Small electronics plants pot transformers, capacitors and connectors in two-part silicone or epoxy. Mixing by hand gives wrong ratios, bubbles and waste. They need a semi-automatic glue dispensing machine: the operator sets the work under the outlet and starts each shot, and the machine meters, mixes and pours it. Jobs change several times a day.

The resin carries filler that settles overnight. The hardener attacks ordinary rubber and spoils in damp air. Both arrive in cans that stand beside the machine. The machine must take the disposable bell-inlet mixers that plants already stock: 7/8-14 UNF, about 260 mm long.

It is a mid-priced product. The maker is a general machinery builder with metalworking and assembly shops, and can call on moulders, foundries, platers, gear cutters, printing bureaus and catalogue suppliers.

| Need | Target or limit |
|---|---|
| Volume | 200 a year |
| Mixed output | 2 to 10 ml/s; resin up to 3 Pa·s, hardener from 0.1 Pa·s |
| Ratio, resin to hardener | 1:1 to 4:1 by volume, no parts changed |
| Shot | 5 to 500 ml, within 3%, no drip afterwards |
| Stock on board | resin 7 L, hardener 3 L, free of air |
| Resin containers | stand vacuum and 0.2 MPa |
| Work | 200 × 200 × 200 mm, 15 kg, standing 800 to 1,050 mm above the floor |
| Operator's pull on the outlet's handle | 150 N sideways |
| Floor space, cords aside | 1,100 × 750 mm |
| Height, everything raised | 1,900 mm |
| Mass | 150 kg, movable by hand |
| Supplies | 220 V, 1,200 W; air at 0.5 to 0.7 MPa |
| Safety | emergency stop ends pouring, pumping and stirring; a mixer that has set must not burst a line |

**Design reasoning**

**What the resin asks for**

The worst flow is 10 ml/s at 4:1: 8 ml/s of resin at 3 Pa·s. The resin must travel about 2 m from a low pump to the outlet. In a 6 mm bore that costs 128·3·2·8×10⁻⁶/(π·0.006⁴) ≈ 1.5 MPa, and passages and mixer add to it. I design the resin side for 2.5 MPa.

For metering I weigh pistons against gears. A 500 ml shot at 4:1 holds 400 ml of resin, so a 50 mm piston would need a stroke of 204 mm, and the ratio would need a linkage or a second drive anyway. Gear pumps have no end of stroke. With one stepper motor on each, the ratio is just two speeds.

I choose gears of module 1.5 with 18 teeth, 12 mm wide: 2π·1.5²·18·12 ≈ 3 cm³ a turn. Then 1 to 10 ml/s is 20 to 200 rpm. At 2.5 MPa the torque is 2.5·3/2π ≈ 1.2 N m before friction, against 4 N m running from a NEMA 34 motor, so the pump needs no reducer. The danger lies the other way. Stalled at 8.5 N m, the motor could make about 18 MPa behind a mixer that has set. A pressure switch therefore stops each pump at 2.6 MPa, and a bypass valve opens at 2.8 MPa and returns the flow to the inlet.

Thin hardener slips through any gap, so tip gap and end play are 0.02 mm. A gasket would spoil that end play. The three pump plates are therefore case-hardened, ground and pulled together metal on metal on two dowels. Gears and shafts are of the same 16MnCr5, since filler will scratch anything soft. The shafts run in resin-wetted bores 12 mm long. At 2.8 MPa a gear is pushed sideways by at most 2.8·30·12 ≈ 1 kN, or 3.5 MPa on its two journals. Each journal's far end drains to the inlet, so the lip seals don't see outlet pressure. An aluminium bracket, sawn from square tube and bored, carries pump, jaw coupling and motor.

**Tanks that can be reached**

Standing on the deck, a tank 380 mm from lid to outlet would put its lid at 1,150 mm, and the operator would have to lift a stirrer out above that. I sink both tanks through the deck, so the lids lie at 865 mm and each outlet falls straight through a ball valve and strainer to its pump.

The resin tank is 204 mm across. Up to its high float it holds 8.5 L. The hardener tank, at 133 mm, holds 3.5 L. Only the resin settles, so only that tank is stirred: a 25 W motor with a 30:1 gearhead turns a 124 mm paddle at about 45 rpm. The hardener breathes through silica gel. A vacuum pump removes air from both tanks and draws fresh material from the cans through suction hoses. Wetted rubber is EPDM because of the hardener. Its suction and feed hoses are still TPU and its fill valve brass, which amines attack: PTFE-lined hose and a stainless valve must replace them before release.

At 0.2 MPa lid B lifts with at most 0.2·π/4·210² ≈ 6.9 kN. Four M8 swing bolts share that at 47 MPa each. They pull on gussets that run from collar to rim, so the 2 mm shell isn't bent.

Shells are rolled and TIG welded, and the bottoms are spun. At 200 a year a spinning former is enough; drawing dies would stand idle most of the time.

**Bringing the mixer to the work**

A powered gantry would be programmed for each job, yet the operator is there to load the part anyway. I leave positioning to the hand: an arm that swings on a post. The mixer hangs 330 mm from the post, and its tip can be set from the table up to 230 mm above it.

With the arm straight out the tip is almost at the table's right edge. Swung about 50° toward the front, it has 125 mm of table on each of the two nearest sides. That is where the work stands.

The post is sized by the 150 N pull. With the arm fully raised the grip is 561 mm above the socket: 84 N m, or 108 MPa in a 20 mm bar, with about 5 mm of bending at the grip. A 16 mm bar would give 13 mm. Of the socket's four M5 screws, the two most loaded see about 1.2 kN each. The rail's 1.5 mm wall would hold barely two threads, so they go into an 8 mm plate inside the rail.

A collar sets the height and the arm's clamp rests on it. The operator can loosen the clamp to swing the arm without dropping it. A pin in the collar stops the swing at 90° to the front and 50° to the rear, which keeps the hoses from winding up and the head within the floor space. A key stops the collar from turning on the post.

**Shutting without a drip**

A pin that closes downward pushes out a last drop. Mine close upward against PTFE seats and withdraw 3 mm, which draws back π/4·4²·3 ≈ 38 mm³ on each side. Each pin hangs from a 22 mm piston. At 0.5 MPa air opens it with 190 N against a spring at 9.1 N/mm·12 mm = 109 N. It shuts with 151 N of air and 82 N of spring. The two streams stay apart down to the mixer's mouth, so nothing sets inside the valve. The blocks are milled from 6061 and anodised; the threaded manifold is 303. Its 7/8-14 UNF spigot takes the stocked mixers, drawn 276 − 15 = 261 mm long: met.

**Cabinet, wiring and order of work**

The frame is welded mostly from 40 mm square tube, 1.5 mm thick, with laser-cut and folded panels, all powder coated. Moulded or cast housings would need tools that 200 machines can't use up. The electrics have their own bay on the right, behind a partition and a screwed cover, away from resin. Screen and buttons lie in the sloping corner.

Motors, tank and air valves, gauges, fittings, casters and electrics are bought, except for one small output board. I make the gear pumps, which leaves the clearances in our hands; their price against bought ones is not costed, nor is the whole machine, so a middle price isn't shown.

Both resin hoses rise through one deck grommet. Two air tubes join them above the deck, from the air valve beside the table, and the bundle arches over the arm in ties. Stirrer and floats unplug at sockets in the deck, so the lids come off for cleaning once their hoses are unclipped.

We weld and coat the frame, then fit feet and casters. Pump drives are built on the bench and bolted to the floor through the door opening. Tanks go down through the deck, followed by lids, electrics, post and arm, head and hoses, with the doors last. A drip tray draws out between the open doors.

**Verdicts**

- Output: met by displacement, 1 to 10 ml/s from each pump. The pressure loss is an estimate to be tested.
- Ratio: 4:1 is met from 5 ml/s upward. Below that the hardener pump runs under 20 rpm, where slip weighs more. Missed at the low end until tests show otherwise. The PLC must correct the hardener pump's speed by its slip, to be weighed down to 0.4 ml/s; the model doesn't have this yet.
- Shot: 500 ml met. The 3% is to be tested. Estimated slip is 0.02 ml/s for each MPa, so each resin needs a weighed correction, and filler wear will shift it.
- No drip: to be tested. If the air fails, the spring's 82 N alone may not hold a full 2.8 MPa, which can push with 105 N on the seat's outer edge. The air switch stops the pumps, but the valve could still weep. A check valve between air switch and solenoid valve therefore keeps the closing air on the pistons. The PLC drops the solenoid too when the switch opens, or the trapped air would hold an open valve open. In that case about 9 cm³ of air at 0.4 MPa spreads into some 18 cm³ of tube and cylinders and leaves 0.14 MPa: 41 + 82 = 123 N against the 105. How long it lasts is to be tested.
- Stock: volume met, 8.5 and 3.5 L at the high floats. The low floats stop the pumps with about 2.6 and 1.1 L left. How well the vacuum frees it of air is to be tested. The resin float has only about 5 mm to paddle and wall, so its stem's bending in stirred resin has to be worked out.
- Vacuum and 0.2 MPa: bolts (47 MPa) and shell (hoop stress 10 MPa) stay far below the 210 MPa yield of soft stainless steel. Even an endless shell would buckle only at 2.2·193,000·(2/204)³ ≈ 0.4 MPa, against 0.1 from vacuum: both met. The spun bottoms aren't shown: as flat plates they would see 0.75·0.2·(100/2)² = 375 MPa, and their cone rises only 14 mm. Cone and knuckle must be worked out, and made thicker or deeper if they yield, before a proof test.
- Work: size met, with 250 mm square and 230 mm of height. Table at 930 mm, met. At the table's free corner 15 kg puts 41 N m on one rail, 14 MPa even without its brace: met.
- 150 N pull: with the torque against a stop the post sees about 118 MPa, against some 340 MPa yield in its core: met. Away from the stops the clamp should slip at about 35 N, to be tested. Against a stop, 43 N m puts 3 kN on the pin. A 5 mm pin in a 7 mm deep seat would be good for roughly half of that before the collar yields. So the pin is 6 mm thick and sits 20 mm deep in a collar 25 mm tall. Its seat sees at most 3,000/(6·20)·(4 + 6·2/20) = 115 MPa, and the clamp's groove 3,000/(6·4) = 125 MPa, both about half of yield. The hardened pin bends at about 640 MPa. The collar's key passes the torque on at about 55 MPa, and the pin in the socket at 77 MPa in shear: met.
- Floor space: about 960 × 655 mm with the arm over the table, met. Swung 90° to the rear, the head would stand out behind the cabinet and the depth would grow to about 770 mm, 20 mm too much. The rear stop therefore comes at 50°: the mixer then hangs 330·(1 − sin 50°) ≈ 77 mm further forward, and the turned head takes back only about 30. That leaves about 725 mm, met. Height 1,666 mm, met. Raised that far, the bundle needs about 150 mm more between its third and fourth ties than is drawn: hoses and air tubes must be lengthened, and room found for the loop, before their slack is tested.
- Mass: about 131 kg by estimate, on four casters; to be weighed.
- Supplies: the rated loads add up to 480 + 60 + 150 + 25 = 715 W before losses. With the motors at 220·(1.2 + 0.3) = 330 VA and the supplies 85% efficient it is about 965 W, met. Air at 0.5 MPa has 190 N to open the valve, against 109 N of spring and up to 35 N of resin pressure on the pin. That leaves 46 N for seal friction, to be tested.
- Emergency stop: it drops the contactor and the solenoid's supply, so the motors stop and the pins shut. To be tested.
- Blocked mixer: switch and bypass are in place, to be tested. The resin hoses still need a pressure rating above the bypass valve's 2.8 MPa plus the loss in its return tube.

Two compromises remain. The table overhangs most of the controls, the emergency stop included, so they are read and reached from the machine's end. A second emergency stop therefore sits under the table's front edge, in series with the first. Its plate is welded between leg and rail, 20 mm back, so that the button stands out by only 12 mm; a box standing out by 80 mm would miss the floor depth again. And nothing but the table stops a lowered mixer, so the collar must be set with the arm in hand. If it slips, the head can fall on the other hand: missed. A gas spring must carry the collar, its force worked out from the weight of arm and head. The lowered collar is only 257 mm above the table, too little for a spring with 230 mm of stroke, so its foot must stand lower, beside the post rail. Its way past the hoses, which rise and swing there, has to be worked out too.

Open points:

- The falling head, the tank bottoms still to be worked out, the hardener's hoses and fill valve, and the length and pressure rating of the hoses to the head hold up the machine's release. The model that follows doesn't have the gas spring yet.
- Air failure and hardener slip can be settled on the first machine.

design.py (build123d, millimetres) builds the pieces and their assembly, and ends with product, the parts list, where each made piece names the folder of its shop programs. Its other words: bodies: what moves as one, the first standing still; joins: how the copies of a body hold; joints: a tree, each at 0 in the pose drawn; stops: copies that meet at the end of a range; couples: gears, screws, belts and cables; springs: their two ends; cables: drawn only; order: each copy with the way it comes from, and how far; show: about six seconds of the product at work; carries: the load of its use; yearly: how many are made in a year; spec: the ratings, loads, sizes and flows of such a product; drives: what moves each axis; tools: tool points with their payload. Part 1 of 5:

FILE: design.py
"""Semi-automatic two-part potting machine: two tanks, two gear pumps, a suck-back valve on a swinging arm."""
import math
from typing import NamedTuple

from build123d import *


X, Y, Z = (1, 0, 0), (0, 1, 0), (0, 0, 1)
NX, NY, NZ = (-1, 0, 0), (0, -1, 0), (0, 0, -1)
ORIGIN = (0, 0, 0)
CUT = Mode.SUBTRACT

# Threads, as major diameter and pitch
M3, M4, M5, M6, M8, M10, M12 = (3, 0.5), (4, 0.7), (5, 0.8), (6, 1), (8, 1.25), (10, 1.5), (12, 1.75)
M10_FINE, MIXER_THREAD = (10, 1), (22.2, 1.814)  # 7/8-14 UNF of bell-inlet mixers
G18, G14, G12, G34 = (9.73, 0.907), (13.16, 1.337), (20.96, 1.814), (26.44, 1.814)  # ISO 228
TAP_DRILL = {M4: 3.3, M5: 4.2, M6: 5, M8: 6.8, M10: 8.5, M12: 10.2, M10_FINE: 9, G18: 8.8, G14: 11.8, G12: 19, G34: 24.5}
CLEAR = {3: 3.4, 4: 4.5, 5: 5.5, 6: 6.6}
CLINCH_HOLE, CLINCH_SHANK = {3: 4.2, 4: 5.4, 6: 8.7}, 0.9

# Cabinet
LENGTH, DEPTH = 900, 600
UNDERSIDE, DECK_TOP = 60, 770
TUBE, TUBE_WALL, TUBE_R = 40, 1.5, 3
DECK_T, PANEL_T, DOOR_T = 2, 1.5, 1.2
BAY = 595
SILL = UNDERSIDE + TUBE
FRAME_TOP = DECK_TOP - DECK_T
LINTEL = FRAME_TOP - TUBE
LEG_X = BAY - TUBE
OPENING = LEG_X - TUBE
SPAN = DEPTH - 2 * TUBE
END_SPAN = SPAN - 2 * PANEL_T
SLOPE_X, SLOPE_Z, END_TOP = 768, 592, 555
SLOPE = math.degrees(math.atan2(DECK_TOP - SLOPE_Z, LENGTH - SLOPE_X))
SLOPE_LENGTH = math.hypot(DECK_TOP - SLOPE_Z, LENGTH - SLOPE_X)
DECK_RAIL_W, DECK_RAIL_X = 20, (10, 260)
WALL_INSET, PARTITION_X = 4, 590
FLOOR_X0, FLOOR_X1, FLOOR_Y0 = 10, 875, 42
FLOOR_TOP = SILL + PANEL_T
PLUG, PLUG_T, CAP_T = 36.7, 12, 2
CASTER_PLATE, CASTER_PLATE_T, CASTER_PITCH, CASTER_TOP = 76, 6, 46, 74
CASTER_TRAIL, WHEEL_D, WHEEL_W = 22, 50, 22
GROMMET_HOLE, SMALL_GROMMET_HOLE, GROMMET_WALL = 42, 16, 3

# Doors
DOOR_GAP, DOOR_DEPTH, DOOR_H, WASHER_T = 3, 20, 624, 1.6
DOOR_W = (OPENING - 3 * DOOR_GAP) / 2
PIVOT_IN, PIVOT_BACK, PIVOT_SLEEVE_D, PIVOT_SLEEVE_BORE, PIVOT_PLAY = 20, 11, 8, 6.2, 0.9
DOOR_SWING = 131.8
PULL_W, PULL_H, PULL_FROM_EDGE, PULL_RIM, PULL_END, PULL_LIP = 40, 98, 50, 3, 8, 13
CATCH_FROM_MIDDLE, CATCH_Y, CATCH_PITCH, CATCH_H = 45, 30, 34, 26  # under the lintel, clear of the drip tray
TAPPING_D, TAPPING_PILOT = 4.2, 3.3

# Right bay
RECESS_X, RECESS_Z, RECESS_W, RECESS_H, RECESS_DEPTH = 744, 223.5, 218, 215, 115
FAN_X, FAN_Z, FAN_SIZE, FAN_T, FAN_PITCH, FAN_HOLE, GUARD_T = 700, 590, 110, 25, 94, 88, 1.6
HAND_SOCKET, PEDAL_SOCKET, SOCKET_HOLE = (617, 726), (652, 288), 16.2
AIR_X, AIR_Y, AIR_Z, AIR_PITCH = 741, 85, 230, 43
AIR_SCREWS, AIR_OUT_X = [(24, 34), (62, 34)], 821
TOGGLE_AT = (660, 61)
PAN_L, PAN_W, PAN_DEPTH = 170, 440, 22  # controls sunk into the slope, but for the stop's mushroom
SCREEN_Y, SCREEN_CUTOUT = -90, (138, 192)
BUTTONS = {"stop": (35, 150), "start": (35, 70), "reset": (-35, 70), "mains": (-35, 150)}
BUTTON_HOLE = 22.5
MAINS_INLET = (680, 160)
COVER_W, COVER_H, COVER_Z = 570, 465, 307.5
COVER_SCREWS = [(y, z) for y in (-275, 275) for z in (-180, 0, 180)]
VENT_ROWS, VENT_COLUMNS, VENT_SLOT, VENT_PITCH = 6, 4, (80, 5), (100, 14)
PARTITION_WAYS = [(90, 400), (510, 560)]
AIR_SWITCH_AT, AIR_SWITCH_PITCH, AIR_SWITCH_L, AIR_SWITCH_H, AIR_SWITCH_PORT = (250, 560), 42, 56, 38, 14  # on the partition
AIR_CHECK_L, AIR_CHECK_STEM = 30, 10  # keeps closing air for the pistons when the supply fails
REAR_VENTS_Z, EXHAUST_AT = (190, 630), (524, 330)

# Electrical plate, lying in its own x-y plane
GEAR_PLATE_W, GEAR_PLATE_H, GEAR_PLATE_T = 420, 390, 2
GEAR_PLATE_Y, GEAR_PLATE_Z, STANDOFF_H = 340, 310, 12
GEAR_PLATE_SCREWS = [(x, y) for x in (-198, 198) for y in (-183, 183)]
RAIL_L, RAIL_ROWS, RAIL_H = 380, (130, 5), 7.5
RAIL_HOLES = (-180, 0, 180)
RAIL_SCREWS = [(x, y) for y in RAIL_ROWS for x in RAIL_HOLES]
DRIVERS, DRIVER_PITCH = [(-125, -125), (40, -125)], 143
DRIVER_SCREWS = [(x + s * DRIVER_PITCH / 2, y) for x, y in DRIVERS for s in (-1, 1)]
BOARD_AT, BOARD_W, BOARD_H, BOARD_T, BOARD_LIFT = (160, -120), 60, 90, 1.6, 12
BOARD_HOLES = [(x, y) for x in (-25, 25) for y in (-40, 40)]
HEADER_H, BOARD_PLUGS = 9.3, {"supply": (-14, 30), "solenoid": (14, 30), "stop": (22, 5), "inputs": (-22, -18), "tower": (22, -18)}
EARTH_AT = (185, -60)

# Earth points
STUD_D, STUD_L, EARTH_WASHER_T, EARTH_LUG_T = 4, 10, 0.5, 0.8
WIRE_CLIP_IN, WIRE_CLIP_Z, WIRE_CLIP_EYE = 12, 440, 4.5
PARTITION_EARTH, COVER_EARTH, TANK_EARTH = (85, 470), (-200, 150), {"B": 80, "A": 112}

# Table
TABLE_X0, TABLE_X1, TABLE_TOP = 516, 870, 930
TABLE_UNDER = TABLE_TOP - DECK_T - TUBE
BRACE_H, BRACE_ANGLE = 30, 23
BRACE_TIP = 4  # the feather edge is cut back
BRACE_LENGTH = (TABLE_X1 - BAY) / math.cos(math.radians(BRACE_ANGLE))
TABLE_STOP_W, TABLE_STOP_T, TABLE_STOP_Y, TABLE_STOP_WAY = 56, 3, 20, (623, 120)  # second emergency stop, between leg, rail and brace
SOLENOID_Y, SOLENOID_Z = 520, 945
SOLENOID_PLATE_W, SOLENOID_PLATE_T, SOLENOID_PLATE_Z = 60, 12, (893, 975)
SOLENOID_BOLT_PITCH, SOLENOID_SCREW_PITCH = 40, 26

# Post and arm
POST_X, POST_Y = TABLE_X0 + TUBE / 2, 380
POST_BORE, POST_D, POST_L = 20, 19.95, 554
POST_FLAT, POST_FLAT_L = 8.5, 12  # the knob screw bears here, so that the post doesn't lift
CROSS_PIN_D, CROSS_PIN_L, FOOT_SLOT_W, FOOT_SLOT_H = 6, 50, 6.03, 8.5  # the post's slotted foot stands over a pin in the socket
POST_KEY, POST_KEY_SEAT, POST_KEYWAY_W, POST_KEYWAY_Z = 6, 3.5, 6.05, 249  # DIN 6885; the collar's key slides up the back of the post
COLLAR_KEYWAY_W, COLLAR_KEYWAY_TO = 6.02, 12.8
SOCKET_D, SOCKET_H, SOCKET_FLANGE_D, SOCKET_FLANGE_T, KNOB_H = 32, 124, 52, 10, 42
SOCKET_SCREWS = [(x, y) for x in (-11, 11) for y in (-18, 18)]
BACKING_W, BACKING_L, BACKING_T, PLUG_WELD = 33.5, 56, 8, 8
COLLAR_D, COLLAR_H = 38, 25
STOP_R, STOP_D, STOP_GROOVE, STOP_DEPTH = 14.5, 6, 6.5, 5  # keeps the hoses from winding up
STOP_L, STOP_PROUD = 24, 4  # seated deep enough for 3 kN
SWING, SWING_LIMIT, REAR_LIMIT, REACH = 18, 90, 50, 330  # further back, the head would stand out behind the cabinet
ARM_Z, ARM_WALL, ARM_START, ARM_FLANGE_T = 1310, 2, 12, 6
CLAMP_H, CLAMP_END, CLAMP_SLIT, CLAMP_RELIEF, PINCH_X = 42, 46, 1.5, 2, 26
CLAMP_Z = ARM_Z - CLAMP_H

# Head, measured from the manifold's underside on the mixer's axis
HEAD_Z, HEAD_T, HEAD_W = 1262, 44, 72
HEAD_PLATE_T, HEAD_PLATE_W, HEAD_PLATE_H, VALVE_SCREW_SINK = 10, 80, 112, 5.5
HEAD_BACK = -HEAD_T / 2 - HEAD_PLATE_T
ARM_END = REACH + HEAD_BACK - ARM_FLANGE_T
ARM_LEVEL = ARM_Z + TUBE / 2 - HEAD_Z
ARM_SCREWS = [(y, z) for y in (-30, 30) for z in (-11, 11)]
GRIP_X, GRIP_D, GRIP_L, GRIP_STUD, GRIP_PLATE_T, GRIP_PLATE_R = -41, 30, 102, 14, 16, 19
MANIFOLD_T, BODY_H = 14, 38
BODY_Z = MANIFOLD_T
GASKET_L, GASKET_W, GASKET_T, GASKET_SEAT, GASKET_ROOM = 55, 25, 1.5, 1.2, 3  # squeezed 20% when the blocks meet
LAND_D, GASKET_WINDOW = 16, 18  # a land of the manifold rises through the gasket and carries each valve seat
CYLINDER_Z, CYLINDER_H, CYLINDER_CAP_T = 62, 56, 8
MOUNT_Y, BODY_MOUNT_H, CYLINDER_MOUNT_H = 28, 28, 38
VALVE_DOWEL_Y, VALVE_DOWEL_D, VALVE_DOWEL_L = 18, 4, 16  # two in each block keep cylinders and pins in line
CYLINDER_DOWEL_H = 30  # below the grip plate's screws
DOWEL_SLIP_D = 4.03  # oversize reamer: the dowels are tight in the head plate and slide in the blocks
CORNER_SCREWS = [(x, y) for x in (-15, 15) for y in (-29, 29)]
INLET_H, AIR_PORT_H, INLET_LEAN = 15, (27, 51), (30, -25)
PIN_Y, PIN_D, PIN_HEAD_D, PIN_THREAD_L, STROKE = 15, 4, 9, 13, 3
SEAT_D, SEAT_T, SEAT_BORE, SEAT_CHAMFER = 15, 5, 5.5, 1.25
PIN_SLOT, PISTON_SLOT, LEAD_IN = (6, 1.5, 1.3), (14, 2, 2), 0.6  # screwdriver slots: length, width, depth
WELL_D, CHANNEL_W, CHANNEL_DEPTH, OUTLET_Y, OUTLET_D = 11, 4, 8, 4.5, 3.5
CHAMBER_D, CHAMBER_H, PACKING_BORE, PACKING_FLOOR, PACKING_L = 8, 16.5, 7.5, 19.5, 4.5
GLAND_AF, GLAND_L, GLAND_RELIEF, GLAND_HEAD = 12, 11.5, 1.5, 3.5
PISTON_BORE, PISTON_FLOOR, STEM_BORE, PISTON_PLAY = 22, 20, 10, 0.08
SPRING_D, SPRING_WIRE, SPRING_COILS, SPRING_FREE, SPRING_L = 20, 2, 3, 26, 17  # shuts the valve when the air is off
SPIGOT_L, NOSE_D, NOSE_L = 15, 15.8, 7  # bell inlet of the mixer
NUT_AF, NUT_L, NUT_TOP, NUT_SHOULDER = 27, 58, 2, 38
MIXER_D, MIXER_BORE, MIXER_BELL, MIXER_TIP, MIXER_ELEMENTS = 14, 11, 20, 276, 20

# Tanks, measured from the deck on their axes
TANK_B, TANK_A = (130, 215), (372, 215)
SHELL_D = {"B": 204, "A": 133}
SHELL_T, SHELL_TOP, SHELL_BOTTOM = 2, 71, -235
DISH_H, DISH_SKIRT, DISH_R, DISH_FLAT = 30, 12, 8, 50
BOSS_D, BOSS_SPIGOT, BOSS_H = 42, 34, 18
RIM_TOP, RIM_H, RIM_OVER = 80, 12, 10
LID_SEAL, LID_SEAL_GROOVE = 4, (5.2, 3.2)
LID_EDGE, LID_H, LID_CONE, LID_T, LID_SPIGOT = 10, 15, 14, 12, 4
LID_TOP = RIM_TOP + LID_H
TANK_COLLAR_T, TANK_COLLAR_OVER, TANK_SCREW_OVER, WELD_GAP = 5, 18, 10, 0.2
SWING_BOLTS = {"B": 33, "A": 45}
LUG_T, LUG_GAP, LUG_EDGE, LUG_FOOT, LUG_REACH, LUG_Z, LUG_HOLE = 4, 10, 10, 14, 20, 30, 8
EAR_W, EAR_L, EAR_SLOT = 26, 22, 9
LID_PORTS = {
    "B": {"fill": (6, -70), "gauge": (-60, 25), "vent": (66, 0), "relief": (46, 62), "vacuum": (81, 28), "float": (-36, 73)},
    "A": {"fill": (12, -36), "gauge": (44, -6), "vent": (-38, -18), "relief": (-36, 24), "vacuum": (0, 42), "float": (2, 4)},
}
PORT_THREAD = {"fill": G12, "gauge": G14, "vent": G14, "relief": G14, "vacuum": G14, "float": G18}
FLOAT_D, FLOAT_H, FLOAT_DEPTHS, FLOAT_STEM = 28, 28, (55, 242), 280  # full and nearly empty
FILL_H, FILL_VALVE_AT, FILL_BARB = 86, 32, 85
GAUGE_OUT, GAUGE_SEAT, GAUGE_D, GAUGE_CENTRE = 48, 72, 54, 48
VENT_H, RISER_H = 66, {"B": 110, "A": 50}
TOWER_AT, TOWER_D, TOWER_LENS, TOWER_RING, TOWER_BASE_H, TOWER_SCREW_R = (44, 526), 50, 55, 8, 187, 22
WAND_TOPS, WAND_LEAN, WAND_D, WAND_L = [(-30, 345, 660), (-33, 110, 660)], 3.3, 16, 350
SUCTION_HOSE, VACUUM_HOSE, HOSE_GRIP = (23, WAND_D), (19, 13), 25
TEE_AT, TEE_ARM = (366, 310, 993), 43
TIE_BORE, TIE_W = 21, 3.6
DECK_WAYS = {"bundle": (452, 446), "vacuum": (345, 400)}
LID_SOCKETS = {"stirrer": (150, 400), "B": (185, 400), "A": (220, 400)}  # the lids unplug here for cleaning

# Stirrer and pumps have two lip seals back to back with grease between: one holds the resin in, the other keeps air out under vacuum.
# The shafts' flats, holes and keyseats lie on a tail that passes the lips freely, and a cone leads the lips up
SEAL_W, LIP_D, TAIL_D, TAIL_CONE = 5, 11.7, 11, 2

# Stirrer, measured from the top of lid B
HOUSING_D, HOUSING_H, HOUSING_FLANGE_D, HOUSING_FLANGE_T, HOUSING_PCD, HOUSING_TOP_PCD = 54, 83, 76, 8, 63, 45
STIRRER_TURN = -75
GEARHEAD, GEARHEAD_PCD, GEARHEAD_H, GEARHEAD_OFFSET, MOTOR_FLANGE_T = 80, 94, 70, 15, 8
PILOT_BORE, PILOT_D, PILOT_H, GEARHEAD_SHAFT_L = 34, 33.98, 3, 32  # 4GN gearhead; its boss and the housing's spigot share the flange's bore
BEARING_Z, BEARING_GAP, BEARING_D, BEARING_W = 14, 16, 28, 8  # 6001
BEARING_TOP = BEARING_Z + 2 * BEARING_W + BEARING_GAP
SHAFT_D, SHAFT_TOP, SHAFT_BOTTOM, SHAFT_FLAT = 12, 58, -325, 4
SLEEVE_D, SLEEVE_L, SLEEVE_STEP, SLEEVE_SCREWS = 24, 34, 12.5, (8, 26)
PADDLE_W, PADDLE_H, PADDLE_T, PADDLE_BAR, PADDLE_SCREWS = 124, 120, 3, 22, (25, 95)

# Pumps: z along the drive shaft from the bracket's face, y up
MODULE, TEETH, BACKLASH, GEAR_W, END_PLAY = 1.5, 18, 0.1, 12, 0.02  # 3 cm3 a turn
CENTRES = MODULE * TEETH
GEAR_D, POCKET_PLAY, GEAR_BORE = MODULE * (TEETH + 2), 0.04, 11.99  # a hardener of 0.1 Pa s slips 0.02 ml/s for each MPa
JOURNAL, JOURNAL_D, JOURNAL_L, KEY, KEY_SEAT = 12, 11.98, 12, 4, 2.5
SUMP_D, SUMP_H = 17, 2  # undercut at the end of each blind journal, where the grinding wheel runs out and the drain begins
PUMP_W, PUMP_H, FRONT_T, REAR_T, PORT_Y, PORT_D = 76, 70, 22, 30, 14, 10
STACK = FRONT_T + GEAR_W + REAR_T
PUMP_BOLTS = [(CENTRES / 2 + x, y) for x in (-29, 29) for y in (-26, 26)]
PUMP_SCREWS, PUMP_DOWELS = [(-3, 26), (30, -26)], [(30, 26), (-3, -26)]
DRIVE_END, COUPLING_Z, COUPLING_L, COUPLING_KEY_Z = 46, 22, 66, 34
DRIVE_TAIL, DRIVE_TAIL_D = COUPLING_Z - 1, TAIL_D - 0.02
BRACKET, BRACKET_WALL, BRACKET_L = 100, 10, 110
NEMA_SIZE, NEMA_PITCH, NEMA_PILOT, NEMA_SHAFT, NEMA_L = 86, 69.6, 73, 14, 114  # NEMA 34
BASE_W, BASE_L, BASE_T = 146, 110, 5
BASE_SCREWS = [(x, y) for x in (-40, 40) for y in (-28, 28)]
BASE_BOLTS = [(x, y) for x in (-64, 64) for y in (-42, 42)]
INLET_OUT, RETURN_OUT = 22, 50
TEE_L, TEE_BRANCH, TEE_BOSS = 42, 20, 22
BYPASS_L, BYPASS_BRANCH, BYPASS_UNION = 55, 22, 26
RETURN_BEND = 55  # radius at which the bypass's PTFE tube stays open
PUMP_X = [x + CENTRES / 2 for x, y in (TANK_B, TANK_A)]
PUMP_Y, PUMP_Z = TANK_B[1] + INLET_OUT + STACK, FLOOR_TOP + BASE_T + BRACKET / 2
OUTLET_VALVE_L, STRAINER_L, BARB_L = 60, 80, 28
BOSS_Z = SHELL_BOTTOM - DISH_H - SHELL_T
STRAINER_Z = DECK_TOP + BOSS_Z - BOSS_H - OUTLET_VALVE_L
FEED_TOP, FEED_BOTTOM = STRAINER_Z - STRAINER_L, PUMP_Z + PORT_Y + 22
TRAY_AT, TRAY_W, TRAY_L, TRAY_H = (275, 170), 370, 220, 15  # draws out level between the open doors
VACUUM_AT, VACUUM_SCREWS = (524, 390), [(x, y) for x in (-20, 20) for y in (-135, 135)]


# ---------------------------------------------------------------- features

def polar(r, angle):
    return r * math.cos(math.radians(angle)), r * math.sin(math.radians(angle))


def circle_of(r, count=4, start=45):
    return [polar(r, start + k * 360 / count) for k in range(count)]


def square_of(pitch):
    return [(x * pitch / 2, y * pitch / 2) for x in (-1, 1) for y in (-1, 1)]


def frame(at=ORIGIN, z=Z, x=None):
    return Plane(at, x_dir=x or (Y if abs(z[0]) > 0.9 else X), z_dir=z)


def place(at=ORIGIN, z=Z, x=None):
    return frame(at, z, x).location


def block(x0, x1, y0, y1, z0, z1, r=0, mode=Mode.ADD):
    with BuildSketch(Plane.XY.offset(z0)) as outline:
        with Locations(((x0 + x1) / 2, (y0 + y1) / 2)):
            RectangleRounded(x1 - x0, y1 - y0, r) if r else Rectangle(x1 - x0, y1 - y0)
    extrude(outline.sketch, z1 - z0, mode=mode)


def slab(w, h, z0, z1, r=0, at=(0, 0), mode=Mode.ADD):
    block(at[0] - w / 2, at[0] + w / 2, at[1] - h / 2, at[1] + h / 2, z0, z1, r, mode)


def rod(d, length, at=ORIGIN, along=Z, mode=Mode.ADD):
    with Locations(frame(at, along)):
        Cylinder(d / 2, length, align=(Align.CENTER, Align.CENTER, Align.MIN), mode=mode)


def hexagon(af, length, at=ORIGIN, along=Z, mode=Mode.ADD):
    with BuildSketch(frame(at, along)) as outline:
        RegularPolygon(af / 2, 6, major_radius=False)
    extrude(outline.sketch, length, dir=along, mode=mode)


def turned(profile, at=ORIGIN, along=Z, radii=(), mode=Mode.ADD):
    """Revolves (radius, height) points; radii: (point number, fillet radius)."""
    axis = frame(at, along)
    with BuildSketch(Plane(at, x_dir=axis.x_dir, z_dir=-axis.y_dir)) as section:
        Polygon(*profile, align=None)
        for k, r in radii:
            fillet(section.vertices().sort_by_distance((*profile[k], 0))[0], r)
    revolve(section.sketch, Axis(at, along), mode=mode)


def pierce(d, points, z0, z1):
    with Locations(*[(x, y, z0) for x, y in points]):
        Cylinder(d / 2, z1 - z0, align=(Align.CENTER, Align.CENTER, Align.MIN), mode=CUT)


def flange(a, b, out, up, t, leg, angle=90, wider=0):
    """Folds a leg up from the edge a-b of a sheet's inner face; the inside radius is one thickness."""
    a, b, out, up = Vector(a), Vector(b), Vector(out), Vector(up)
    (c, s), (hc, hs) = polar(1, angle), polar(1, angle / 2)
    with BuildSketch(Plane(a, x_dir=out, z_dir=out.cross(up))) as bend:
        with BuildLine():
            for r in (t, 2 * t):
                ThreePointArc((0, t - r), (r * hs, t - r * hc), (r * s, t - r * c))
            Line((0, 0), (0, -t))
            Line((t * s, t - t * c), (2 * t * s, t - 2 * t * c))
        make_face()
    way = (b - a).normalized()
    extrude(bend.sketch, (b - a).length, dir=way)
    with BuildSketch(Plane(a - way * wider, x_dir=out, z_dir=out.cross(up))) as flat:
        Polygon(*[(r * s + k * c, t - r * c + k * s) for r, k in ((t, 0), (2 * t, 0), (2 * t, leg), (t, leg))], align=None)
    extrude(flat.sketch, (b - a).length + 2 * wider, dir=way)


def pan(w, h, depth, t):
    """A tray of these outside sizes, its bottom on z = 0."""
    x, y = w / 2 - 2 * t, h / 2 - 2 * t
    slab(2 * x, 2 * y, 0, t)
    for a, b, out in (((x, -y), (x, y), X), ((-x, -y), (-x, y), NX), ((-x, y), (x, y), Y), ((-x, -y), (x, -y), NY)):
        flange((*a, t), (*b, t), out, Z, t, depth - 2 * t, wider=t - 0.2)


def box_tube(length, w=TUBE, h=TUBE, wall=TUBE_WALL):
    """Along x from 0, w wide in y."""
    with BuildSketch(Plane.YZ) as section:
        RectangleRounded(w, h, TUBE_R)
        RectangleRounded(w - 2 * wall, h - 2 * wall, TUBE_R - wall, mode=CUT)
    extrude(section.sketch, length)


class Drilling(NamedTuple):
    """kind: drill, ream, tap, flat (flat-bottomed) or sink (90 degrees). size: a diameter, or a thread."""
    kind: str
    size: object
    depth: float
    at: tuple
    along: tuple = NZ
    blind: bool = False

    @property
    def d(self):
        return self.size[0] if self.kind == "tap" else self.size

    @property
    def pilot(self):
        if self.kind == "ream":
            return round(self.d - (0.2 if self.d > 5 else 0.1), 1)
        return TAP_DRILL[self.size] if self.kind == "tap" else self.d

    @property
    def pilot_depth(self):
        return self.depth + self.blind * (2 * self.size[1] if self.kind == "tap" else 1 if self.kind == "ream" else 0)

    @property
    def point(self):
        return self.pilot / 2 * math.tan(math.radians(20))


def from_top(kind, size, depth, points, z, blind=False):
    return [Drilling(kind, size, depth, (x, y, z), NZ, blind) for x, y in points]


def from_below(kind, size, depth, points, z=0, blind=False):
    return [Drilling(kind, size, depth, (x, y, z), Z, blind) for x, y in points]


def drill(holes):
    for h in holes:
        if h.kind == "sink":
            profile = [(0, 0), (h.d / 2, 0), (0, h.d / 2)]
        elif h.blind:
            steps = [(h.pilot / 2, h.depth), (h.pilot / 2, h.pilot_depth)] if h.pilot < h.d else []
            profile = [(0, 0), (h.d / 2, 0), (h.d / 2, h.depth), *steps, (0, h.pilot_depth + h.point)]
        else:
            profile = [(0, 0), (h.d / 2, 0), (h.d / 2, h.depth), (0, h.depth)]
        turned(profile, h.at, h.along, mode=CUT)


def screw_head(d, at, along):
    """A slotted head on a bought unit."""
    turned([(0, -1), (d / 2, -1), (d / 2, 0.2 * d), (0.3 * d, 0.35 * d), (0, 0.35 * d)], at, along)
    with Locations(frame(Vector(at) + Vector(along) * 0.35 * d, along)):
        Box(d, 0.2 * d, 0.3 * d, mode=CUT)


def flutes(d, count, width, z0, z1):
    with Locations((0, 0, z0)), PolarLocations(d / 2 + width / 4, count):
        Cylinder(width / 2, z1 - z0, align=(Align.CENTER, Align.CENTER, Align.MIN), mode=CUT)


def ring_profile(d, bore, length, edge=0.3):
    r, b = d / 2, bore / 2
    return [(b, 0), (r - edge, 0), (r, edge), (r, length - edge), (r - edge, length), (b, length)]


# ---------------------------------------------------------------- frame

HALF = TUBE / 2
PIVOT_X = DOOR_GAP + PIVOT_IN
PIVOT_POINTS = [(x, PIVOT_BACK - HALF) for x in (PIVOT_X, OPENING - PIVOT_X)]
CATCH_SCREWS = [(OPENING / 2 + s * CATCH_FROM_MIDDLE + k * CATCH_PITCH / 2, CATCH_Y - HALF) for s in (-1, 1) for k in (-1, 1)]
LINTEL_HOLES = from_top("drill", 6.2, TUBE_WALL, PIVOT_POINTS, HALF) + from_top("drill", TAPPING_PILOT, TUBE_WALL, CATCH_SCREWS, HALF)
SILL_HOLES = from_top("drill", PIVOT_SLEEVE_D + 0.2, TUBE, PIVOT_POINTS, HALF)
END_POST_HOLES = [[Drilling("drill", TAPPING_PILOT, TUBE_WALL, (COVER_Z + z - UNDERSIDE, side * (DEPTH / 2 - PANEL_T - HALF - abs(y)), HALF))
                   for y, z in COVER_SCREWS[:3]] for side in (-1, 1)]
POST_RAIL_HOLES = (from_top("drill", CLEAR[5], TUBE_WALL, [(POST_Y - TUBE + y, x) for x, y in SOCKET_SCREWS], HALF)
                   + from_top("drill", PLUG_WELD, TUBE_WALL, [(POST_Y - TUBE, 0)], HALF)
                   + [Drilling("drill", TAPPING_PILOT, TUBE_WALL, (SOLENOID_Y - TUBE + s * SOLENOID_BOLT_PITCH / 2, HALF, 0), NY) for s in (-1, 1)])

# Sawn tubes: length, width, height, wall, holes
TUBES = {
    "corner_post": (FRAME_TOP - UNDERSIDE, TUBE, TUBE, TUBE_WALL, []),
    "table_leg": (TABLE_UNDER - UNDERSIDE, TUBE, TUBE, TUBE_WALL, []),
    "front_end_post": (END_TOP - UNDERSIDE, TUBE, TUBE, TUBE_WALL, END_POST_HOLES[0]),
    "rear_end_post": (END_TOP - UNDERSIDE, TUBE, TUBE, TUBE_WALL, END_POST_HOLES[1]),
    "door_sill": (OPENING, TUBE, TUBE, TUBE_WALL, SILL_HOLES),
    "door_lintel": (OPENING, TUBE, TUBE, TUBE_WALL, LINTEL_HOLES),
    "rear_rail": (OPENING, TUBE, TUBE, TUBE_WALL, []),
    "cross_rail": (SPAN, TUBE, TUBE, TUBE_WALL, []),
    "deck_rail": (SPAN, DECK_RAIL_W, TUBE, TUBE_WALL, []),
    "bay_rail": (LENGTH - TUBE - BAY, TUBE, TUBE, TUBE_WALL, []),
    "end_rail": (END_SPAN, TUBE, TUBE, TUBE_WALL, []),
    "table_rail": (TABLE_X1 - TABLE_X0, TUBE, TUBE, TUBE_WALL, []),
    "post_rail": (SPAN, TUBE, TUBE, TUBE_WALL, POST_RAIL_HOLES),
    "arm": (ARM_END - ARM_START, TUBE, TUBE, ARM_WALL, []),
}


def make_tube(name):
    length, w, h, wall, holes = TUBES[name]
    with BuildPart() as part:
        box_tube(length, w, h, wall)
        drill(holes)
    return part.part


BRACE_RISE = math.tan(math.radians(BRACE_ANGLE))
BRACE_BEVEL = [(BRACE_LENGTH - BRACE_H / BRACE_RISE, BRACE_H / 2), (BRACE_LENGTH, -BRACE_H / 2)]


def make_brace():
    with BuildPart() as part:
        box_tube(BRACE_LENGTH - BRACE_TIP, h=BRACE_H)
        with BuildSketch(Plane.XZ):
            Polygon((0, -BRACE_H / 2), (BRACE_H * BRACE_RISE, BRACE_H / 2), (0, BRACE_H / 2), align=None)
            Polygon(*BRACE_BEVEL, (BRACE_LENGTH, BRACE_H / 2), align=None)
        extrude(amount=TUBE, both=True, mode=CUT)
    return part.part


FOOT_PLUG_HOLES = from_top("tap", M12, PLUG_T, [(0, 0)], PLUG_T)
CASTER_PLATE_HOLES = from_top("tap", M6, CASTER_PLATE_T, square_of(CASTER_PITCH), CASTER_PLATE_T)
BACKING_HOLES = from_top("tap", M5, BACKING_T, SOCKET_SCREWS, BACKING_T)


def make_backing_plate():  # inside the rail, under the post
    with BuildPart() as part:
        slab(BACKING_W, BACKING_L, 0, BACKING_T, r=2)
        drill(BACKING_HOLES)
    return part.part


def make_stop_plate():  # its front face is on z = 0
    with BuildPart() as part:
        slab(TABLE_STOP_W, TABLE_STOP_W, -TABLE_STOP_T, 0)
        pierce(BUTTON_HOLE, [(0, 0)], -TABLE_STOP_T, 0)
    return part.part


def make_foot_plug():
    with BuildPart() as part:
        slab(PLUG, PLUG, 0, PLUG_T, r=2)
        drill(FOOT_PLUG_HOLES)
    return part.part


def make_tube_cap(wall=TUBE_WALL):
    size = PLUG - 2 * (wall - TUBE_WALL)
    with BuildPart() as part:
        slab(size, size, 0, CAP_T, r=1.5)
    return part.part


def make_caster_plate():
    with BuildPart() as part:
        slab(CASTER_PLATE, CASTER_PLATE, 0, CASTER_PLATE_T, r=4)
        drill(CASTER_PLATE_HOLES)
    return part.part


# ---------------------------------------------------------------- panels and doors

TANKS = {"B": TANK_B, "A": TANK_A}
TOWER_SCREWS = [(TOWER_AT[0] + x, TOWER_AT[1] + y) for x, y in circle_of(TOWER_SCREW_R, 3, 0)]


def tank_screws(tank):
    return circle_of(SHELL_D[tank] / 2 + TANK_SCREW_OVER, 4, 0 if tank == "A" else 45)


def tank_earth(tank):
    return polar(SHELL_D[tank] / 2 + TANK_SCREW_OVER, TANK_EARTH[tank])


def make_deck():
    with BuildPart() as part:
        with BuildSketch():
            Rectangle(BAY, DEPTH, align=Align.MIN)
            with Locations((LEG_X, 0), (LEG_X, DEPTH - TUBE)):
                Rectangle(TUBE, TUBE, align=Align.MIN, mode=CUT)
        extrude(amount=DECK_T)
        for tank, (x, y) in TANKS.items():
            pierce(SHELL_D[tank] + 2, [(x, y)], 0, DECK_T)
            pierce(CLEAR[5], [(x + u, y + v) for u, v in tank_screws(tank)], 0, DECK_T)
            pierce(CLEAR[4], [(x + u, y + v) for u, v in [tank_earth(tank)]], 0, DECK_T)
        pierce(GROMMET_HOLE, DECK_WAYS.values(), 0, DECK_T)
        pierce(SOCKET_HOLE, LID_SOCKETS.values(), 0, DECK_T)
        pierce(12, [TOWER_AT], 0, DECK_T)
        pierce(CLEAR[4], TOWER_SCREWS, 0, DECK_T)
    return part.part


SOCKET_BOLTS = [(POST_X + x, POST_Y + y) for x, y in SOCKET_SCREWS]


def make_table_top():
    with BuildPart() as part:
        block(0, TABLE_X1 - TABLE_X0, 0, DEPTH, 0, DECK_T, r=1.5)
        pierce(CLEAR[6], [(x - TABLE_X0, y) for x, y in SOCKET_BOLTS], 0, DECK_T)
    return part.part


BASE_BOLT_POINTS = [(px + x, PUMP_Y + BRACKET / 2 + y) for px in PUMP_X for x, y in BASE_BOLTS]
VACUUM_BOLT_POINTS = [(VACUUM_AT[0] + x, VACUUM_AT[1] + y) for x, y in VACUUM_SCREWS]


def make_floor():
    with BuildPart() as part:
        block(FLOOR_X0, FLOOR_X1, FLOOR_Y0, DEPTH - FLOOR_Y0, 0, PANEL_T, r=2)
        pierce(CLINCH_HOLE[6], BASE_BOLT_POINTS + VACUUM_BOLT_POINTS, 0, PANEL_T)
    return part.part


def vents(*centres):
    with BuildSketch() as slots:
        with Locations(*centres), GridLocations(*VENT_PITCH, VENT_COLUMNS, VENT_ROWS):
            SlotOverall(*VENT_SLOT)
    extrude(slots.sketch, DOOR_T, mode=CUT)


def make_left_wall():
    with BuildPart() as part:
        block(TUBE, DEPTH - TUBE, SILL, LINTEL, 0, DOOR_T)
    return part.part


def make_rear_wall():
    with BuildPart() as part:
        block(TUBE, LEG_X, SILL, LINTEL, 0, DOOR_T)
        vents(*[(BAY / 2, z) for z in REAR_VENTS_Z])
        pierce(SMALL_GROMMET_HOLE, [EXHAUST_AT], 0, DOOR_T)
    return part.part


STANDOFF_POINTS = [(GEAR_PLATE_Y + x, GEAR_PLATE_Z + y) for x, y in GEAR_PLATE_SCREWS]
AIR_SWITCH_SCREWS = [(0, s * AIR_SWITCH_PITCH / 2) for s in (-1, 1)]


def make_partition():
    with BuildPart() as part:
        block(TUBE, DEPTH - TUBE, FLOOR_TOP, LINTEL, 0, PANEL_T)
        pierce(GROMMET_HOLE, PARTITION_WAYS, 0, PANEL_T)
        pierce(CLINCH_HOLE[6], STANDOFF_POINTS, 0, PANEL_T)
        pierce(STUD_D, [PARTITION_EARTH], 0, PANEL_T)
        pierce(TAPPING_PILOT, [(AIR_SWITCH_AT[0] + x, AIR_SWITCH_AT[1] + y) for x, y in AIR_SWITCH_SCREWS], 0, PANEL_T)
    return part.part


def side_blank():
    with BuildSketch() as outline:
        Polygon((BAY, UNDERSIDE), (LENGTH, UNDERSIDE), (LENGTH, SLOPE_Z), (SLOPE_X, DECK_TOP), (BAY, DECK_TOP), align=None)
        fillet(outline.vertices().filter_by(lambda v: v.X > BAY + 1 and v.Y > UNDERSIDE + 1), 2 * PANEL_T)
    extrude(outline.sketch, PANEL_T)


FAN_SCREWS = [(FAN_X + x, FAN_Z + z) for x, z in square_of(FAN_PITCH)]


def make_front_side():
    with BuildPart() as part:
        side_blank()
        slab(RECESS_W, RECESS_H, 0, PANEL_T, at=(RECESS_X, RECESS_Z), mode=CUT)
        pierce(FAN_HOLE, [(FAN_X, FAN_Z)], 0, PANEL_T)
        pierce(CLEAR[4], FAN_SCREWS, 0, PANEL_T)
        pierce(SOCKET_HOLE, [HAND_SOCKET], 0, PANEL_T)
    return part.part


def make_rear_side():
    with BuildPart() as part:
        side_blank()
        pierce(16.2, [MAINS_INLET], 0, PANEL_T)
    return part.part


SLOPE_DOWN = (math.cos(math.radians(SLOPE)), 0, -math.sin(math.radians(SLOPE)))
SLOPE_OUT = (math.sin(math.radians(SLOPE)), 0, math.cos(math.radians(SLOPE)))
SLOPE_MIDDLE = ((SLOPE_X + LENGTH) / 2, DEPTH / 2, (DECK_TOP + SLOPE_Z) / 2)


def make_hood():
    """Its origin is the middle of the slope's outer face, with x down the slope."""
    t, half = PANEL_T, DEPTH / 2 - PANEL_T
    upper, lower = (2 * t * math.tan(math.radians(a / 2)) for a in (SLOPE, 90 - SLOPE))
    x0, x1 = upper - SLOPE_LENGTH / 2, SLOPE_LENGTH / 2 - lower
    with BuildPart() as part:
        block(x0, x1, -half, half, -t, 0)
        flange((x0, -half, -t), (x0, half, -t), NX, NZ, t, SLOPE_X - BAY - upper, SLOPE)
        flange((x1, -half, -t), (x1, half, -t), X, NZ, t, SLOPE_Z - END_TOP - lower, 90 - SLOPE)
        slab(PAN_L, PAN_W, -t, 0, mode=CUT)
        slope = frame(SLOPE_MIDDLE, SLOPE_OUT, SLOPE_DOWN)
        for d, at in ((12.2, TOGGLE_AT), (SMALL_GROMMET_HOLE, TABLE_STOP_WAY)):
            rod(d, t, slope.to_local_coords(Vector(*at, DECK_TOP)), (math.sin(math.radians(SLOPE)), 0, -math.cos(math.radians(SLOPE))), CUT)
    return part.part


def make_control_pan():  # its corners are welded shut after folding; drawn open
    with BuildPart() as part:
        pan(PAN_L + 2 * PANEL_T, PAN_W + 2 * PANEL_T, PAN_DEPTH, PANEL_T)
        slab(*SCREEN_CUTOUT, 0, PANEL_T, at=(0, SCREEN_Y), mode=CUT)
        pierce(BUTTON_HOLE, BUTTONS.values(), 0, PANEL_T)
    return part.part


AIR_SCREW_POINTS = [(AIR_X + x, AIR_Z + z) for x, z in AIR_SCREWS]


def make_recess():
    with BuildPart() as part:
        pan(RECESS_W + 2 * PANEL_T, RECESS_H + 2 * PANEL_T, RECESS_DEPTH, PANEL_T)
        pierce(SOCKET_HOLE, [(PEDAL_SOCKET[0] - RECESS_X, PEDAL_SOCKET[1] - RECESS_Z)], 0, PANEL_T)
        pierce(CLINCH_HOLE[4], [(x - RECESS_X, z - RECESS_Z) for x, z in AIR_SCREW_POINTS], 0, PANEL_T)
        rod(SMALL_GROMMET_HOLE, PANEL_T, (AIR_OUT_X - RECESS_X, RECESS_H / 2, RECESS_DEPTH + PANEL_T - AIR_Y), Y, CUT)
    return part.part


def make_door():
    """One door serves both sides; its pivots are toward -x."""
    with BuildPart() as part:
        pan(DOOR_W, DOOR_H, DOOR_DEPTH, DOOR_T)
        slab(PULL_W - 2 * PULL_RIM, PULL_H - 2 * PULL_RIM, 0, DOOR_T, at=(DOOR_W / 2 - PULL_FROM_EDGE, 0), mode=CUT)
        rod(CLINCH_HOLE[6], DOOR_H, (PIVOT_IN - DOOR_W / 2, -DOOR_H / 2, PIVOT_BACK), Y, CUT)
        rod(STUD_D, DOOR_T, (-DOOR_W / 2, 0, PIVOT_BACK), X, CUT)
    return part.part


PIVOT_SLEEVE_L = PIVOT_PLAY + TUBE + WASHER_T + DOOR_T - CLINCH_SHANK


def make_pivot_sleeve():
    with BuildPart() as part:
        rod(PIVOT_SLEEVE_D, PIVOT_SLEEVE_L)
        rod(PIVOT_SLEEVE_BORE, PIVOT_SLEEVE_L, mode=CUT)
    return part.part


def make_end_cover():
    with BuildPart() as part:
        slab(COVER_W, COVER_H, 0, DOOR_T, r=5)
        vents((0, -COVER_H / 4))
        pierce(5, COVER_SCREWS, 0, DOOR_T)
        pierce(STUD_D, [COVER_EARTH], 0, DOOR_T)
    return part.part


def make_drip_tray():  # its corners are welded shut after folding; drawn open
    with BuildPart() as part:
        pan(TRAY_W, TRAY_L, TRAY_H, DOOR_T)
    return part.part


BOARD_POSTS = [(BOARD_AT[0] + x, BOARD_AT[1] + y) for x, y in BOARD_HOLES]


def make_gear_plate():
    with BuildPart() as part:
        slab(GEAR_PLATE_W, GEAR_PLATE_H, 0, GEAR_PLATE_T, r=5)
        pierce(CLEAR[6], GEAR_PLATE_SCREWS, 0, GEAR_PLATE_T)
        pierce(CLINCH_HOLE[3], BOARD_POSTS, 0, GEAR_PLATE_T)
        pierce(CLINCH_HOLE[4], RAIL_SCREWS + DRIVER_SCREWS, 0, GEAR_PLATE_T)
        pierce(STUD_D, [EARTH_AT], 0, GEAR_PLATE_T)
    return part.part


def make_output_board():
    with BuildPart() as part:
        slab(BOARD_W, BOARD_H, 0, BOARD_T)
        pierce(3.2, BOARD_HOLES, 0, BOARD_T)
    return part.part


SOLENOID_BOLT_Z = TABLE_UNDER + HALF
SOLENOID_PLATE_HOLES = (
    from_top("drill", CLEAR[4], SOLENOID_PLATE_T, [(s * SOLENOID_BOLT_PITCH / 2, SOLENOID_BOLT_Z - SOLENOID_PLATE_Z[0]) for s in (-1, 1)],
             SOLENOID_PLATE_T)
    + from_top("tap", M4, SOLENOID_PLATE_T, [(s * SOLENOID_SCREW_PITCH / 2, SOLENOID_Z - SOLENOID_PLATE_Z[0]) for s in (-1, 1)], SOLENOID_PLATE_T))


def make_solenoid_plate():
    with BuildPart() as part:
        block(-SOLENOID_PLATE_W / 2, SOLENOID_PLATE_W / 2, 0, SOLENOID_PLATE_Z[1] - SOLENOID_PLATE_Z[0], 0, SOLENOID_PLATE_T, r=2)
        drill(SOLENOID_PLATE_HOLES)
    return part.part


# ---------------------------------------------------------------- tanks

def make_tank_shell(tank):
    with BuildPart() as part:
        with BuildSketch():
            Circle(SHELL_D[tank] / 2)
            Circle(SHELL_D[tank] / 2 - SHELL_T, mode=CUT)
        extrude(amount=SHELL_TOP - SHELL_BOTTOM)
    return part.part


def dish_line(tank):
    """The inside of the spun bottom, from the outlet to the seam."""
    r = SHELL_D[tank] / 2 - SHELL_T
    return [(BOSS_SPIGOT / 2, 0), (DISH_FLAT / 2, 0), (r, DISH_H - DISH_SKIRT - DISH_R / 2), (r, DISH_H)]


def make_tank_bottom(tank):
    hole, flat, knuckle, seam = dish_line(tank)
    cone = math.atan2(knuckle[1], knuckle[0] - flat[0])
    outside = [(seam[0] + SHELL_T, DISH_H), (knuckle[0] + SHELL_T, knuckle[1] - SHELL_T * math.tan(math.pi / 4 - cone / 2)),
               (flat[0] + SHELL_T * math.tan(cone / 2), -SHELL_T), (hole[0], -SHELL_T)]
    with BuildPart() as part:
        turned([hole, flat, knuckle, seam, *outside], radii=[(2, DISH_R), (5, DISH_R + SHELL_T)])
    return part.part


BOSS_PROFILE = [(G34[0] / 2, -BOSS_H), (BOSS_D / 2 - 1, -BOSS_H), (BOSS_D / 2, 1 - BOSS_H), (BOSS_D / 2, 0),
                (BOSS_SPIGOT / 2 - 0.1, 0), (BOSS_SPIGOT / 2 - 0.1, SHELL_T), (G34[0] / 2, SHELL_T)]


def make_outlet_boss():  # G3/4
    with BuildPart() as part:
        turned(BOSS_PROFILE)
    return part.part


def rim_profile(tank):
    r, (width, depth), seat = SHELL_D[tank] / 2, LID_SEAL_GROOVE, SHELL_TOP - RIM_TOP + RIM_H
    bore, outside = r - SHELL_T, r + RIM_OVER
    return [(r + WELD_GAP, 0), (outside - 1, 0), (outside, 1), (outside, RIM_H - 1), (outside - 1, RIM_H), (bore + width, RIM_H),
            (bore + width, RIM_H - depth), (bore, RIM_H - depth), (bore, seat), (r + WELD_GAP, seat)]


def make_tank_rim(tank):
    with BuildPart() as part:
        turned(rim_profile(tank))
    return part.part


def tank_collar_holes(tank):
    return from_top("tap", M5, TANK_COLLAR_T, tank_screws(tank), TANK_COLLAR_T) + from_top("tap", M4, TANK_COLLAR_T, [tank_earth(tank)], TANK_COLLAR_T)


def make_tank_collar(tank):
    with BuildPart() as part:
        with BuildSketch():
            Circle(SHELL_D[tank] / 2 + TANK_COLLAR_OVER)
            Circle(SHELL_D[tank] / 2 + WELD_GAP, mode=CUT)
        extrude(amount=TANK_COLLAR_T)
        drill(tank_collar_holes(tank))
    return part.part


def lid_profile(tank):
    r = SHELL_D[tank] / 2
    spigot, edge, under = r - SHELL_T - 0.6, r + RIM_OVER, LID_H - LID_T
    return [(0, under), (spigot - 6, under), (spigot - 6, -LID_SPIGOT), (spigot - 1, -LID_SPIGOT), (spigot, 1 - LID_SPIGOT), (spigot, 0),
            (edge, 0), (edge, LID_EDGE), (edge - LID_CONE, LID_H), (0, LID_H)]


def lid_holes(tank):
    holes = [Drilling("tap", PORT_THREAD[port], LID_T, (x, y, LID_H)) for port, (x, y) in LID_PORTS[tank].items()]
    if tank == "B":
        holes += from_top("tap", M5, 8.5, circle_of(HOUSING_PCD / 2, 4, 45 + STIRRER_TURN), LID_H, blind=True)
    return holes


LID_SHAFT_WAY = [Drilling("drill", SHAFT_D + 2, LID_T, (0, 0, LID_H)), Drilling("flat", 32, 1.6, (0, 0, LID_H))]  # seat for an O-ring 28x2


def make_lid(tank):
    with BuildPart() as part:
        turned(lid_profile(tank))
        drill(lid_holes(tank) + (LID_SHAFT_WAY if tank == "B" else []))
    return part.part


def make_lid_ear():
    with BuildPart() as part:
        with BuildSketch() as outline:
            Rectangle(EAR_L, EAR_W, align=(Align.MIN, Align.CENTER))
            fillet(outline.vertices().group_by(Axis.X)[-1], 4)
            with Locations((EAR_L, 0)):
                SlotCenterToCenter(2 * (EAR_L - LUG_REACH + RIM_OVER), EAR_SLOT, mode=CUT)
        extrude(amount=LID_EDGE)
    return part.part


LUG_HOLES = from_top("drill", LUG_HOLE + 0.2, LUG_T, [(LUG_REACH, 0)], LUG_T)


def make_lug():
    """A gusset from the collar up to the rim, so that the swing bolt doesn't bend the shell; its y points down."""
    collar, rim, nose = LUG_Z - TANK_COLLAR_T, LUG_Z - RIM_TOP + RIM_H, LUG_REACH + LUG_EDGE
    with BuildPart() as part:
        with BuildSketch() as outline:
            Polygon((0, rim), (RIM_OVER - 1, rim), (nose, -LUG_EDGE), (nose, LUG_EDGE / 2), (LUG_FOOT, collar), (0, collar), align=None)
            fillet(outline.vertices().group_by(Axis.X)[-1], 8)
        extrude(amount=LUG_T)
        drill(LUG_HOLES)
    return part.part


LUG_GRIP = LUG_GAP + 2 * LUG_T + 0.3
LUG_PIN_PROFILE = [(0, -2.5), (5.5, -2.5), (6, -2), (6, 0), (3.95, 0), (3.95, LUG_GRIP), (3, LUG_GRIP), (3, LUG_GRIP + 0.8),
                   (3.95, LUG_GRIP + 0.8), (3.95, LUG_GRIP + 2.5), (3.45, LUG_GRIP + 3), (0, LUG_GRIP + 3)]


def make_lug_pin():  # groove for DIN 6799 6
    with BuildPart() as part:
        turned(LUG_PIN_PROFILE)
    return part.part


def make_wand():
    with BuildPart() as part:
        rod(WAND_D, WAND_L, along=NZ)
        rod(WAND_D - 2, WAND_L, along=NZ, mode=CUT)
    return part.part

# ---------------------------------------------------------------- stirrer

HOUSING_PROFILE = [
    (12, 0.5), (12.5, 0), (HOUSING_FLANGE_D / 2 - 0.5, 0), (HOUSING_FLANGE_D / 2, 0.5), (HOUSING_FLANGE_D / 2, HOUSING_FLANGE_T - 0.5),
    (HOUSING_FLANGE_D / 2 - 0.5, HOUSING_FLANGE_T), (HOUSING_D / 2, HOUSING_FLANGE_T), (HOUSING_D / 2, HOUSING_H - 0.5),
    (HOUSING_D / 2 - 0.5, HOUSING_H), (PILOT_D / 2, HOUSING_H), (PILOT_D / 2, HOUSING_H + PILOT_H - 0.5),
    (PILOT_D / 2 - 0.5, HOUSING_H + PILOT_H), (15, HOUSING_H + PILOT_H), (15, BEARING_TOP + 5), (BEARING_D / 2, BEARING_TOP + 4),
    (BEARING_D / 2, BEARING_TOP + 1.3), (14.7, BEARING_TOP + 1.3), (14.7, BEARING_TOP), (BEARING_D / 2, BEARING_TOP),
    (BEARING_D / 2, BEARING_Z), (11.5, BEARING_Z), (11.5, 2 * SEAL_W), (12, 2 * SEAL_W)]
HOUSING_HOLES = (from_top("drill", CLEAR[5], HOUSING_FLANGE_T, circle_of(HOUSING_PCD / 2), HOUSING_FLANGE_T)
                 + from_top("tap", M4, 10, circle_of(HOUSING_TOP_PCD / 2), HOUSING_H, blind=True)
                 + [Drilling("drill", 9, HOUSING_D / 2 - 12, (HOUSING_D / 2, 0, BEARING_TOP + z), NX) for z in SLEEVE_SCREWS])


def make_stirrer_housing():  # seats for two 12x24x5 lip seals, two 6001 bearings and a DIN 472 ring
    with BuildPart() as part:
        turned(HOUSING_PROFILE)
        drill(HOUSING_HOLES)
    return part.part


GEARHEAD_BOLTS = [(x, y + GEARHEAD_OFFSET) for x, y in circle_of(GEARHEAD_PCD / 2)]
MOTOR_FLANGE_HOLES = [h for kind, d in (("drill", CLEAR[4]), ("sink", 9))
                      for h in from_top(kind, d, MOTOR_FLANGE_T, circle_of(HOUSING_TOP_PCD / 2), MOTOR_FLANGE_T)]
GEARHEAD_HOLES = from_top("drill", CLEAR[5], MOTOR_FLANGE_T, GEARHEAD_BOLTS, MOTOR_FLANGE_T)


def make_motor_flange():
    with BuildPart() as part:
        block(-GEARHEAD / 2, GEARHEAD / 2, GEARHEAD_OFFSET - GEARHEAD / 2 - 2, GEARHEAD_OFFSET + GEARHEAD / 2, 0, MOTOR_FLANGE_T, r=4)
        pierce(PILOT_BORE, [(0, 0)], 0, MOTOR_FLANGE_T)
        drill(MOTOR_FLANGE_HOLES + GEARHEAD_HOLES)
    return part.part


SHAFT_GROOVE = (10, BEARING_Z - 1.25, BEARING_Z)
SHAFT_HOLES = [Drilling("tap", M5, SHAFT_D / 2 + SHAFT_FLAT, (SHAFT_FLAT, 0, SHAFT_BOTTOM + z), NX) for z in PADDLE_SCREWS]
SHAFT_FLATS = [(SHAFT_FLAT, SHAFT_BOTTOM, SHAFT_BOTTOM + PADDLE_H + 1), (SHAFT_D / 2 - 0.5, BEARING_TOP + 4, SHAFT_TOP)]
SHAFT_TAIL = SHAFT_BOTTOM + PADDLE_H + 3
SHAFT_PROFILE = [(0, SHAFT_BOTTOM), (TAIL_D / 2 - 0.8, SHAFT_BOTTOM), (TAIL_D / 2, SHAFT_BOTTOM + 0.8), (TAIL_D / 2, SHAFT_TAIL),
                 (SHAFT_D / 2, SHAFT_TAIL + TAIL_CONE), (SHAFT_D / 2, SHAFT_GROOVE[1]), (SHAFT_GROOVE[0] / 2, SHAFT_GROOVE[1]),
                 (SHAFT_GROOVE[0] / 2, SHAFT_GROOVE[2]), (SHAFT_D / 2, SHAFT_GROOVE[2]), (SHAFT_D / 2, SHAFT_TOP - 1), (SHAFT_D / 2 - 0.5, SHAFT_TOP),
                 (0, SHAFT_TOP)]


def make_stirrer_shaft():  # groove for DIN 6799 10
    with BuildPart() as part:
        turned(SHAFT_PROFILE)
        for x, z0, z1 in SHAFT_FLATS:
            block(x, SHAFT_D, -SHAFT_D, SHAFT_D, z0, z1, mode=CUT)
        drill(SHAFT_HOLES)
    return part.part


SLEEVE_PROFILE = [(6.02, 0), (8, 0), (8, 2), (SLEEVE_D / 2 - 0.5, 2), (SLEEVE_D / 2, 2.5), (SLEEVE_D / 2, SLEEVE_L - 0.5),
                  (SLEEVE_D / 2 - 0.5, SLEEVE_L),
                  (5.02, SLEEVE_L), (5.02, SLEEVE_STEP), (6.02, SLEEVE_STEP)]
SLEEVE_HOLES = [Drilling("tap", M5, 7.7, (SLEEVE_D / 2, 0, z), NX) for z in SLEEVE_SCREWS]
SPACER_PROFILES = {"inner": ring_profile(16, 12.2, BEARING_GAP), "outer": ring_profile(BEARING_D - 0.2, 24, BEARING_GAP)}


def make_stirrer_sleeve():
    with BuildPart() as part:
        turned(SLEEVE_PROFILE)
        drill(SLEEVE_HOLES)
    return part.part


def make_spacer(which):
    with BuildPart() as part:
        turned(SPACER_PROFILES[which])
    return part.part


def make_paddle():
    window = (PADDLE_W - 3 * PADDLE_BAR) / 2
    with BuildPart() as part:
        with BuildSketch():
            RectangleRounded(PADDLE_W, PADDLE_H, 10, align=(Align.CENTER, Align.MIN))
            with Locations(*[(s * (PADDLE_BAR + window) / 2, PADDLE_H / 2) for s in (-1, 1)]):
                RectangleRounded(window, PADDLE_H - 2 * PADDLE_BAR, 6, mode=CUT)
        extrude(amount=PADDLE_T)
        pierce(CLEAR[5], [(0, z) for z in PADDLE_SCREWS], 0, PADDLE_T)
    return part.part


# ---------------------------------------------------------------- gear pump

PORTS = [(CENTRES / 2, PORT_Y), (CENTRES / 2, -PORT_Y)]
JOURNALS = [(0, 0), (CENTRES, 0)]
# Each journal's far end drains to the inlet, so that no pressure pushes a shaft along or reaches the seals
DRAIN_R, DRAIN_ANGLE, DRAIN_D, DRAIN_W, GROOVE_DEPTH = 9, 46, 2.5, 3, 1.5
DRAINS = [polar(DRAIN_R, DRAIN_ANGLE), (CENTRES - polar(DRAIN_R, DRAIN_ANGLE)[0], polar(DRAIN_R, DRAIN_ANGLE)[1])]
# Resin shut between two pairs of teeth escapes by the trap reliefs; the land between them is one base pitch, measured across the line of centres
TRAP_W, TRAP_LAND = 6, 4.1
TRAP_RELIEFS = [((x, math.copysign((TRAP_LAND + TRAP_W) / 2, y)), (x, y)) for x, y in PORTS]
FACE_GROOVES = [*[(*ends, TRAP_W) for ends in TRAP_RELIEFS], *[(at, PORTS[0], DRAIN_W) for at in DRAINS]]
PUMP_SEAL_D, SUMP_FLOOR = 22, JOURNAL_L + SUMP_H
